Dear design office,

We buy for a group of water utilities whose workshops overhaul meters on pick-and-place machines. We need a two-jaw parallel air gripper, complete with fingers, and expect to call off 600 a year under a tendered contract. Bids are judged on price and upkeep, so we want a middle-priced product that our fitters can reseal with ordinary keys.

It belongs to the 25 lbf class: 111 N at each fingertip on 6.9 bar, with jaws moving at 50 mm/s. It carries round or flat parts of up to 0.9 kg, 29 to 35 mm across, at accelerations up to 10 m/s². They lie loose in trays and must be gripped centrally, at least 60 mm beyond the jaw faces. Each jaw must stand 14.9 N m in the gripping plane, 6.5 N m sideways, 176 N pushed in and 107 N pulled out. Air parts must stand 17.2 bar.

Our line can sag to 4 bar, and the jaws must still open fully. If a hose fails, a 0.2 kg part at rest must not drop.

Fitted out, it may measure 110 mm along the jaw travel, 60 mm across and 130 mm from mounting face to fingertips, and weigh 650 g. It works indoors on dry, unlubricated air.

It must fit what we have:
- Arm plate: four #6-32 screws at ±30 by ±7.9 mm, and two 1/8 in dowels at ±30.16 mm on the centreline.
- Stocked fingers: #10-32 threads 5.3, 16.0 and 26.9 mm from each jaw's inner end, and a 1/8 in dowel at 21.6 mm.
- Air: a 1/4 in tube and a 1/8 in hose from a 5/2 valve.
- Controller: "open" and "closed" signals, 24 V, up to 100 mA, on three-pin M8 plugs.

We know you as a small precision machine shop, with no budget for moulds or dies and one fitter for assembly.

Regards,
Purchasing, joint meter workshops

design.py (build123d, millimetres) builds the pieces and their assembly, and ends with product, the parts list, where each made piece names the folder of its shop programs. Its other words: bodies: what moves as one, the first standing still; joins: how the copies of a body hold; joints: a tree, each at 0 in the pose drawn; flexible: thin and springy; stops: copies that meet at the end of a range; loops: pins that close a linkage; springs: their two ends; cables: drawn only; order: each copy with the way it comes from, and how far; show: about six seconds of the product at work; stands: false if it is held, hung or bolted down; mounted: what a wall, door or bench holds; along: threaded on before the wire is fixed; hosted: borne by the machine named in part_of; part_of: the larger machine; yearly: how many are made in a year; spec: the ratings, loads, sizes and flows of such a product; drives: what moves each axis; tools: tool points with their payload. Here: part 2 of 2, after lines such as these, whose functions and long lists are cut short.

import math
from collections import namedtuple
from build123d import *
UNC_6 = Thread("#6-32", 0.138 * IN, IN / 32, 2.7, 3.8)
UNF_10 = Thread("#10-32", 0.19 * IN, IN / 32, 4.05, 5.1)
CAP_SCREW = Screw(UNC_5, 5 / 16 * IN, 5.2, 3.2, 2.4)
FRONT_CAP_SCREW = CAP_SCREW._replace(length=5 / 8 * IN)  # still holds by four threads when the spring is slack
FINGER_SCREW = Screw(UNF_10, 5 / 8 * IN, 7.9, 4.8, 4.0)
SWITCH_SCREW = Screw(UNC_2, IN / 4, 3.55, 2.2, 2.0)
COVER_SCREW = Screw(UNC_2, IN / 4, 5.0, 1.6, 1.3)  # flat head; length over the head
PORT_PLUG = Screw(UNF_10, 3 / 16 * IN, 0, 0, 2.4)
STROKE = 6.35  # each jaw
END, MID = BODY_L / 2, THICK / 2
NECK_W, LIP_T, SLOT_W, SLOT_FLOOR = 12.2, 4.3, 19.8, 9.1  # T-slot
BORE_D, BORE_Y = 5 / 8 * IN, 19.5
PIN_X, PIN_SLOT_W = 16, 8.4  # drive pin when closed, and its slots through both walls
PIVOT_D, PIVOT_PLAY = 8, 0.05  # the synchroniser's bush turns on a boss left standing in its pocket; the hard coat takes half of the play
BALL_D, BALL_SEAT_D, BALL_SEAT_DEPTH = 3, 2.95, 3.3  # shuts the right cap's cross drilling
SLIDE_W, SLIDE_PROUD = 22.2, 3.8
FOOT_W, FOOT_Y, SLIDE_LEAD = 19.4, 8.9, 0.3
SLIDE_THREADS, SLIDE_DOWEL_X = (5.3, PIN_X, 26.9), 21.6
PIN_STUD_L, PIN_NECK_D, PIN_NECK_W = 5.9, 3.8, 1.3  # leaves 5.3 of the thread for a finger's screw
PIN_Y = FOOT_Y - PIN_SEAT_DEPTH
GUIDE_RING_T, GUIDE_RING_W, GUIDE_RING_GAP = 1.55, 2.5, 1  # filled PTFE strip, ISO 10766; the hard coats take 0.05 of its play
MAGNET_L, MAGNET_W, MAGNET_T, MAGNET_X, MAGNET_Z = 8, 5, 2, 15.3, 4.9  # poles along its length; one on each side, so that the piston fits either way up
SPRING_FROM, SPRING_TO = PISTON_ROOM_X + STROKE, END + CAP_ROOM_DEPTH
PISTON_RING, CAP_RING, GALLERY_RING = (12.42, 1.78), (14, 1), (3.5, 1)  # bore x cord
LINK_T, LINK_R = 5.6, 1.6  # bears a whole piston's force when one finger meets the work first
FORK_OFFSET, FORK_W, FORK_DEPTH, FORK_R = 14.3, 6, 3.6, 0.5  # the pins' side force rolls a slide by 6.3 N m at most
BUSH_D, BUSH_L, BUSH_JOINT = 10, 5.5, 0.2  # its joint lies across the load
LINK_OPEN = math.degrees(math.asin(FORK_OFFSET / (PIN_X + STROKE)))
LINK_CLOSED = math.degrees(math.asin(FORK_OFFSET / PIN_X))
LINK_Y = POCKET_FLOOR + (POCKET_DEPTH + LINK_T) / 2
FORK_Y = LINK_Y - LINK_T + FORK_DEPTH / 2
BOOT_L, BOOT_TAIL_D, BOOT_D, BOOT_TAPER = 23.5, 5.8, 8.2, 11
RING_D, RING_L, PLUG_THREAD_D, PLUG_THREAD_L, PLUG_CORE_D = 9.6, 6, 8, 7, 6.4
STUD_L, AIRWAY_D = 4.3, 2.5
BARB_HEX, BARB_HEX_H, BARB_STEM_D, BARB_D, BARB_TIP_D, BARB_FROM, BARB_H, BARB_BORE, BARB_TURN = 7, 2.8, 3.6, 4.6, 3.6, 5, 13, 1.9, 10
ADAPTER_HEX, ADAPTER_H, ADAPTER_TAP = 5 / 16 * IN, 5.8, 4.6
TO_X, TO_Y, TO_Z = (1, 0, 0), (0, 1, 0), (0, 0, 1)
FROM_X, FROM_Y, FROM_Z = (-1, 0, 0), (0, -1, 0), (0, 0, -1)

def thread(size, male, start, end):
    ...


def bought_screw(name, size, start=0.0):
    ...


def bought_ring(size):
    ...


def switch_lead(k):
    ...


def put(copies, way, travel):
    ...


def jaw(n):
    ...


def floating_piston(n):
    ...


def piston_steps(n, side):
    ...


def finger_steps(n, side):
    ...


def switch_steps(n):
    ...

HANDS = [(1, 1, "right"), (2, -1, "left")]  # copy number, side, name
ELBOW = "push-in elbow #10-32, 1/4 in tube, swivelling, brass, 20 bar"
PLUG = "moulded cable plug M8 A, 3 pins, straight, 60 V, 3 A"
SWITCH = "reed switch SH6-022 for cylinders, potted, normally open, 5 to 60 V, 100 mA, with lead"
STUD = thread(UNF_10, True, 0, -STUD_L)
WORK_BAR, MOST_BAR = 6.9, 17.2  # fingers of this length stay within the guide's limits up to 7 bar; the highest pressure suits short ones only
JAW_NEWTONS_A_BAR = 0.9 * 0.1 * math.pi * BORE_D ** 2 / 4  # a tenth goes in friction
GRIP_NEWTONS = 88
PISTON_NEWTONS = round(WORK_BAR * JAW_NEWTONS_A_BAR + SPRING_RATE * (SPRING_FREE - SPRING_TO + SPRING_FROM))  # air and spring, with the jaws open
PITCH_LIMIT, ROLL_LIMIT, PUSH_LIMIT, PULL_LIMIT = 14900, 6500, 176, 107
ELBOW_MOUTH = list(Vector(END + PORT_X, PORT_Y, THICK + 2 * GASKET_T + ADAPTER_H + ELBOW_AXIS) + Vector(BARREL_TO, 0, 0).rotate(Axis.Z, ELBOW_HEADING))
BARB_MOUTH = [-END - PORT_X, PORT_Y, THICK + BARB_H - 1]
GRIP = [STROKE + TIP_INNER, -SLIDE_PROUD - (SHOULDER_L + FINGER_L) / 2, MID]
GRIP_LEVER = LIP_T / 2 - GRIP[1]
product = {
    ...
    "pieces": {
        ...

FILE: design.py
        "Slide": {"folder": "slide", "material": "alloy steel 42CrMo4", "finish": "nickel",
                  "threads": [{"male": False, "d": UNF_10.d, "pitch": UNF_10.pitch, "from": [x, -SLIDE_PROUD, 0], "to": [x, PIN_Y if x == PIN_X else FOOT_Y, 0]} for x in SLIDE_THREADS]},
        "Piston": {"folder": "piston", "material": "aluminium 6061-T6", "finish": "#9b989c anodised aluminium"},
        "Synchroniser": {"folder": "synchroniser", "material": "tool steel O1", "finish": "ground steel"},
        "Spring": {"folder": "spring", "material": "spring steel", "finish": "steel"},
        "Finger": {"folder": "finger", "material": "aluminium 6061-T6", "finish": "#56657a anodised aluminium"},
        "Switch clamp": {"folder": "switch_clamp", "material": "aluminium 6061-T6", "finish": "anodised aluminium"},
        "Drive pin": {"folder": "drive_pin", "material": "alloy steel 42CrMo4", "finish": "ground steel", "threads": [thread(UNF_10, True, -PIN_NECK_W, -PIN_STUD_L)]},
        "Finger dowel": {"bought": "hardened dowel pin 1/8 x 3/8 in, ASME B18.8.2", "material": "hardened steel, 60 HRC", "finish": "ground steel"},
        "Pivot bush": {"bought": f"wrapped composite bush {PIVOT_D} x {BUSH_D} x {BUSH_L}", "material": "mild steel strip with sintered bronze and PTFE lining", "finish": "tin-plated steel", "grams": 1.2},
        "Guide ring": {"bought": f"piston guide ring, split, filled PTFE, {GUIDE_RING_W} x {GUIDE_RING_T}, for a 5/8 in bore", "material": "PTFE", "finish": "#6b5a45 plastic", "grams": 0.4, "flexible": True},
        "Magnet": {"bought": f"neodymium block magnet {MAGNET_L} x {MAGNET_W} x {MAGNET_T}, N42, magnetised along its length", "material": "neodymium", "finish": "nickel", "grams": 0.6},
        "Sealing ball": {"bought": f"BALL {BALL_D}"},
        "Piston seal": bought_ring(PISTON_RING),
        "Cap seal": bought_ring(CAP_RING),
        "Gallery seal": bought_ring(GALLERY_RING),
        "Cap screw": bought_screw("socket head cap screw #5-40 x 5/16 in, ASME B18.3, with locking patch", CAP_SCREW),
        "Front cap screw": bought_screw("socket head cap screw #5-40 x 5/8 in, ASME B18.3, with locking patch", FRONT_CAP_SCREW),
        "Finger screw": bought_screw("socket head cap screw #10-32 x 5/8 in, ASME B18.3, with locking patch", FINGER_SCREW),
        "Switch screw": {**bought_screw("socket head cap screw #2-56 x 1/4 in, ASME B18.3, with locking patch", SWITCH_SCREW), "material": "stainless steel", "finish": "stainless steel"},
        "Cover screw": bought_screw("countersunk socket screw #2-56 x 1/4 in, ASME B18.3, with locking patch", COVER_SCREW, -COVER_SCREW.head_h),
        "Port plug": bought_screw("socket screw plug #10-32 x 3/16 in, with thread sealant", PORT_PLUG),
        "Port gasket": {"bought": "flat sealing ring for #10-32 fittings, nylon", "material": "PA6", "finish": "black plastic"},
        "Barb": {"bought": "hose barb fitting #10-32, hose 1/8 in, straight, nickel-plated brass", "material": "brass", "finish": "nickel", "grams": 2, "threads": [STUD]},
        "Adapter": {"bought": "extension fitting #10-32 male to female, nickel-plated brass", "material": "brass", "finish": "nickel", "grams": 2.6,
                    "threads": [STUD, thread(UNF_10, False, ADAPTER_H, ADAPTER_H - ADAPTER_TAP)]},
        "Elbow stud": {"bought": ELBOW, "material": "brass", "finish": "brass", "grams": 5, "threads": [STUD]},
        "Elbow body": {"bought": ELBOW, "material": "brass", "finish": "brass", "grams": 15},
        "Elbow collar": {"bought": ELBOW, "material": "acetal (POM)", "finish": "#1f8a70 plastic", "grams": 0.3},
        "Reed switch": {"bought": SWITCH, "material": "PA6", "finish": "#c5dbd1 plastic", "grams": 4},
        "Switch bracket": {"bought": SWITCH, "material": "zinc", "finish": "nickel", "grams": 3},
        "Plug boot": {"bought": PLUG, "material": "TPU", "finish": "black plastic", "grams": 2},
        "Plug ring": {"bought": PLUG, "material": "brass", "finish": "nickel", "grams": 3, "hosted": True,
                      "threads": [{"male": True, "d": PLUG_THREAD_D, "pitch": 1, "from": [BOOT_L + RING_L, 0, 0], "to": [BOOT_L + RING_L + PLUG_THREAD_L, 0, 0]}]},
        "Plug contacts": {"bought": PLUG, "material": "brass", "finish": "gold", "grams": 0.3},
    },
    "bodies": {"frame": ["Body-1"], "right jaw": jaw(1), "left jaw": jaw(2), "right piston": floating_piston(1), "left piston": floating_piston(2), "synchroniser": ["Synchroniser-1", "Pivot bush-1"]},
    "joins": [
        ["Sealing ball-1", "Right cap-1", "press"],
        ["Pivot bush-1", "Synchroniser-1", "press"],
        *[[f"Finger dowel-{n}", f"Slide-{n}", "press"] for n in (1, 2)],
        *[[f"Magnet-{k}", f"Piston-{n}", "glue"] for n in (1, 2) for k in (2 * n - 1, 2 * n)],
    ],
    "joints": [
        *[{"name": f"{hand} {link}", "type": "slide", "on": "frame", "moves": f"{hand} {link}", "at": [s * (STROKE + PIN_X), y, MID], "axis": [-s, 0, 0], "range": [0, STROKE]}
          for link, y in (("jaw", LIP_T / 2), ("piston", BORE_Y)) for n, s, hand in HANDS],
        {"name": "synchroniser", "type": "hinge", "on": "frame", "moves": "synchroniser", "at": [0, LINK_Y - LINK_T / 2, MID], "axis": TO_Y, "range": [0, LINK_CLOSED - LINK_OPEN]},
    ],
    # Each drive pin is screwed into its slide; the piston floats on it, and its tip runs in a groove of the synchroniser.
    "loops": [
        *[{"between": [f"{hand} piston", f"{hand} jaw"], "at": [s * (STROKE + PIN_X), BORE_Y, MID], "axis": TO_Y} for n, s, hand in HANDS],
        *[{"between": ["synchroniser", f"{hand} jaw"], "type": "slot", "at": [s * (STROKE + PIN_X), FORK_Y, MID], "axis": TO_Y,
           "along": list(Vector(TO_X).rotate(Axis.Y, LINK_OPEN))} for n, s, hand in HANDS],
    ],
    "stops": [
        *[{"joint": f"{hand} jaw", "at": 0, "between": [f"Piston-{n}", f"{hand.title()} cap-1"]} for n, s, hand in HANDS],
        *[{"joint": f"{hand} jaw", "at": STROKE, "between": [f"Slide-{n}", f"Slide-{3 - n}"]} for n, s, hand in HANDS],
    ],
    "springs": [{"copy": f"Spring-{n}", "from": ["frame", [s * SPRING_TO, BORE_Y, MID]], "to": [f"{hand} piston", [s * SPRING_FROM, BORE_Y, MID]]} for n, s, hand in HANDS],
    # Each drive's force is the air's alone, without its spring; both share one valve, and the host's throttles set the speed
    "drives": [{"joint": f"{hand} jaw", "by": ["Body-1", f"Piston-{n}"], "rated": round(WORK_BAR * JAW_NEWTONS_A_BAR), "peak": round(MOST_BAR * JAW_NEWTONS_A_BAR), "speed": 50}
               for n, s, hand in HANDS],
    "tools": [{"on": "Finger-1", "at": GRIP, "payload_kg": 0.9}],
    # Air: 4 to 7 bar from the host's detented 5/2 valve; 3.5 bar opens fully. Elbow, opening gallery, middle of the bore: opens. Barb, closing gallery, both spring rooms: grips.
    # Stop: the host's button cuts the valve's coils and the supply. The valve stays where it is, and a check valve ahead of it traps the air, so the grip holds and open jaws stay open.
    # The springs close the jaws only as the air leaks away or a hose fails, and then hold light work; the gripper can pinch or drop, and works inside the host's guard.
    # Signal rail: 24 V DC from the host's controller and fused there, 100 mA at most a switch, on pins 1 and 4 of each M8 plug.
    # Reed switch-1 (jaws open) reaches its input by the first lead, Reed switch-2 (jaws closed) by the second.
    "cables": [switch_lead(0), switch_lead(1)],
    # Bore, seals, guides and synchroniser take fluorinated grease as they go in. A pegged mandrel holds each piston until its pin is in; the long front screws draw each cap down on its spring.
    "order": [
        {"put": ["Body-1"]},
        *piston_steps(1, 1),
        *piston_steps(2, -1),
        {"group": "synchroniser", "steps": [{"put": ["Synchroniser-1"]}, put("Pivot bush-1", FROM_Y, 10)]},
        put("@synchroniser", TO_Y, 15),
        put("Back cover-1", TO_Y, 15),
        put("Cover screw-1, Cover screw-2", TO_Y, 15),
        put("Spring-1", TO_X, 25),
        {"group": "right cap", "steps": [{"put": ["Right cap-1"]}, put("Sealing ball-1", FROM_Z, 10), put("Port plug-1, Port plug-2", TO_Y, 10), put("Cap seal-1, Gallery seal-1, Gallery seal-2", FROM_X, 10)]},
        put("@right cap", TO_X, 20),
        put("Front cap screw-1, Front cap screw-2", TO_X, 20),
        put("Cap screw-1", TO_X, 15),
        put("Spring-2", FROM_X, 25),
        {"group": "left cap", "steps": [{"put": ["Left cap-1"]}, put("Cap seal-2, Gallery seal-3", TO_X, 10)]},
        put("@left cap", FROM_X, 20),
        put("Front cap screw-3, Front cap screw-4", FROM_X, 20),
        put("Cap screw-2", FROM_X, 15),
        put("Port gasket-1, Port gasket-2", TO_Z, 10),
        put("Barb-1, Adapter-1", TO_Z, 10),
        put("Port gasket-3", TO_Z, 10),
        put("Elbow stud-1, Elbow body-1, Elbow collar-1", TO_Z, 10),
        *finger_steps(1, 1),
        *finger_steps(2, -1),
        *switch_steps(1),
        *switch_steps(2),
        put("Plug boot-1, Plug ring-1, Plug contacts-1", TO_Z, 15),
        put("Plug boot-2, Plug ring-2, Plug contacts-2", TO_Z, 15),
    ],
    "show": [
        {"move": {"right jaw": STROKE}, "seconds": 1},
        {"move": {"right jaw": STROKE}, "seconds": 0.8},
        {"move": {"right jaw": 0}, "seconds": 1},
        {"move": {"right jaw": 0}, "seconds": 0.8},
        {"move": {"right jaw": STROKE}, "seconds": 0.8},
        {"move": {"right jaw": STROKE}, "seconds": 0.8},
        {"move": {"right jaw": 0}, "seconds": 0.8},
    ],
    "spec": {
        "grams": 520,
        "volts": 24,
        "flows": [{"of": "air", "bar": WORK_BAR, "in": ELBOW_MOUTH, "out": [0, BORE_Y, MID], "bore": AIRWAY_D},
                  {"of": "air", "bar": WORK_BAR, "in": BARB_MOUTH, "out": [END, BORE_Y, MID], "bore": BARB_BORE}],
        "work": [{"drive": "right piston", "by": "fluid", "out": "right jaw", "travel": STROKE, "newtons": 2 * GRIP_NEWTONS, "rated": 2 * round(WORK_BAR * JAW_NEWTONS_A_BAR)}],
        "loads": [*[{"on": "Finger-1", "newtons": round(limit / GRIP_LEVER), "way": way, "at": GRIP} for limit, way in ((PITCH_LIMIT, TO_X), (ROLL_LIMIT, TO_Z))],
                  # one finger meets the work first, and takes both pistons
                  {"on": "Finger-2", "newtons": 2 * PISTON_NEWTONS, "way": FROM_X, "at": [-GRIP[0], *GRIP[1:]]},
                  {"on": "Drive pin-1", "newtons": round(PISTON_NEWTONS * (PIN_X + STROKE) / FORK_OFFSET), "way": list(Vector(FROM_Z).rotate(Axis.Y, LINK_OPEN)), "at": [STROKE + PIN_X, FORK_Y, MID]},
                  {"on": "Slide-1", "newtons": PUSH_LIMIT, "way": TO_Y}, {"on": "Slide-2", "newtons": PULL_LIMIT, "way": FROM_Y}, {"in": "Body-1", "bar": MOST_BAR}],
        "mates": [["Body-1", UNC_6.name], ["Slide-1", UNF_10.name], ["Right cap-1", UNF_10.name], ["Plug ring-1", "M8x1"]],
    },
    "stands": False,
    "mounted": ["Body-1"],  # by the host's four screws and two dowels
}
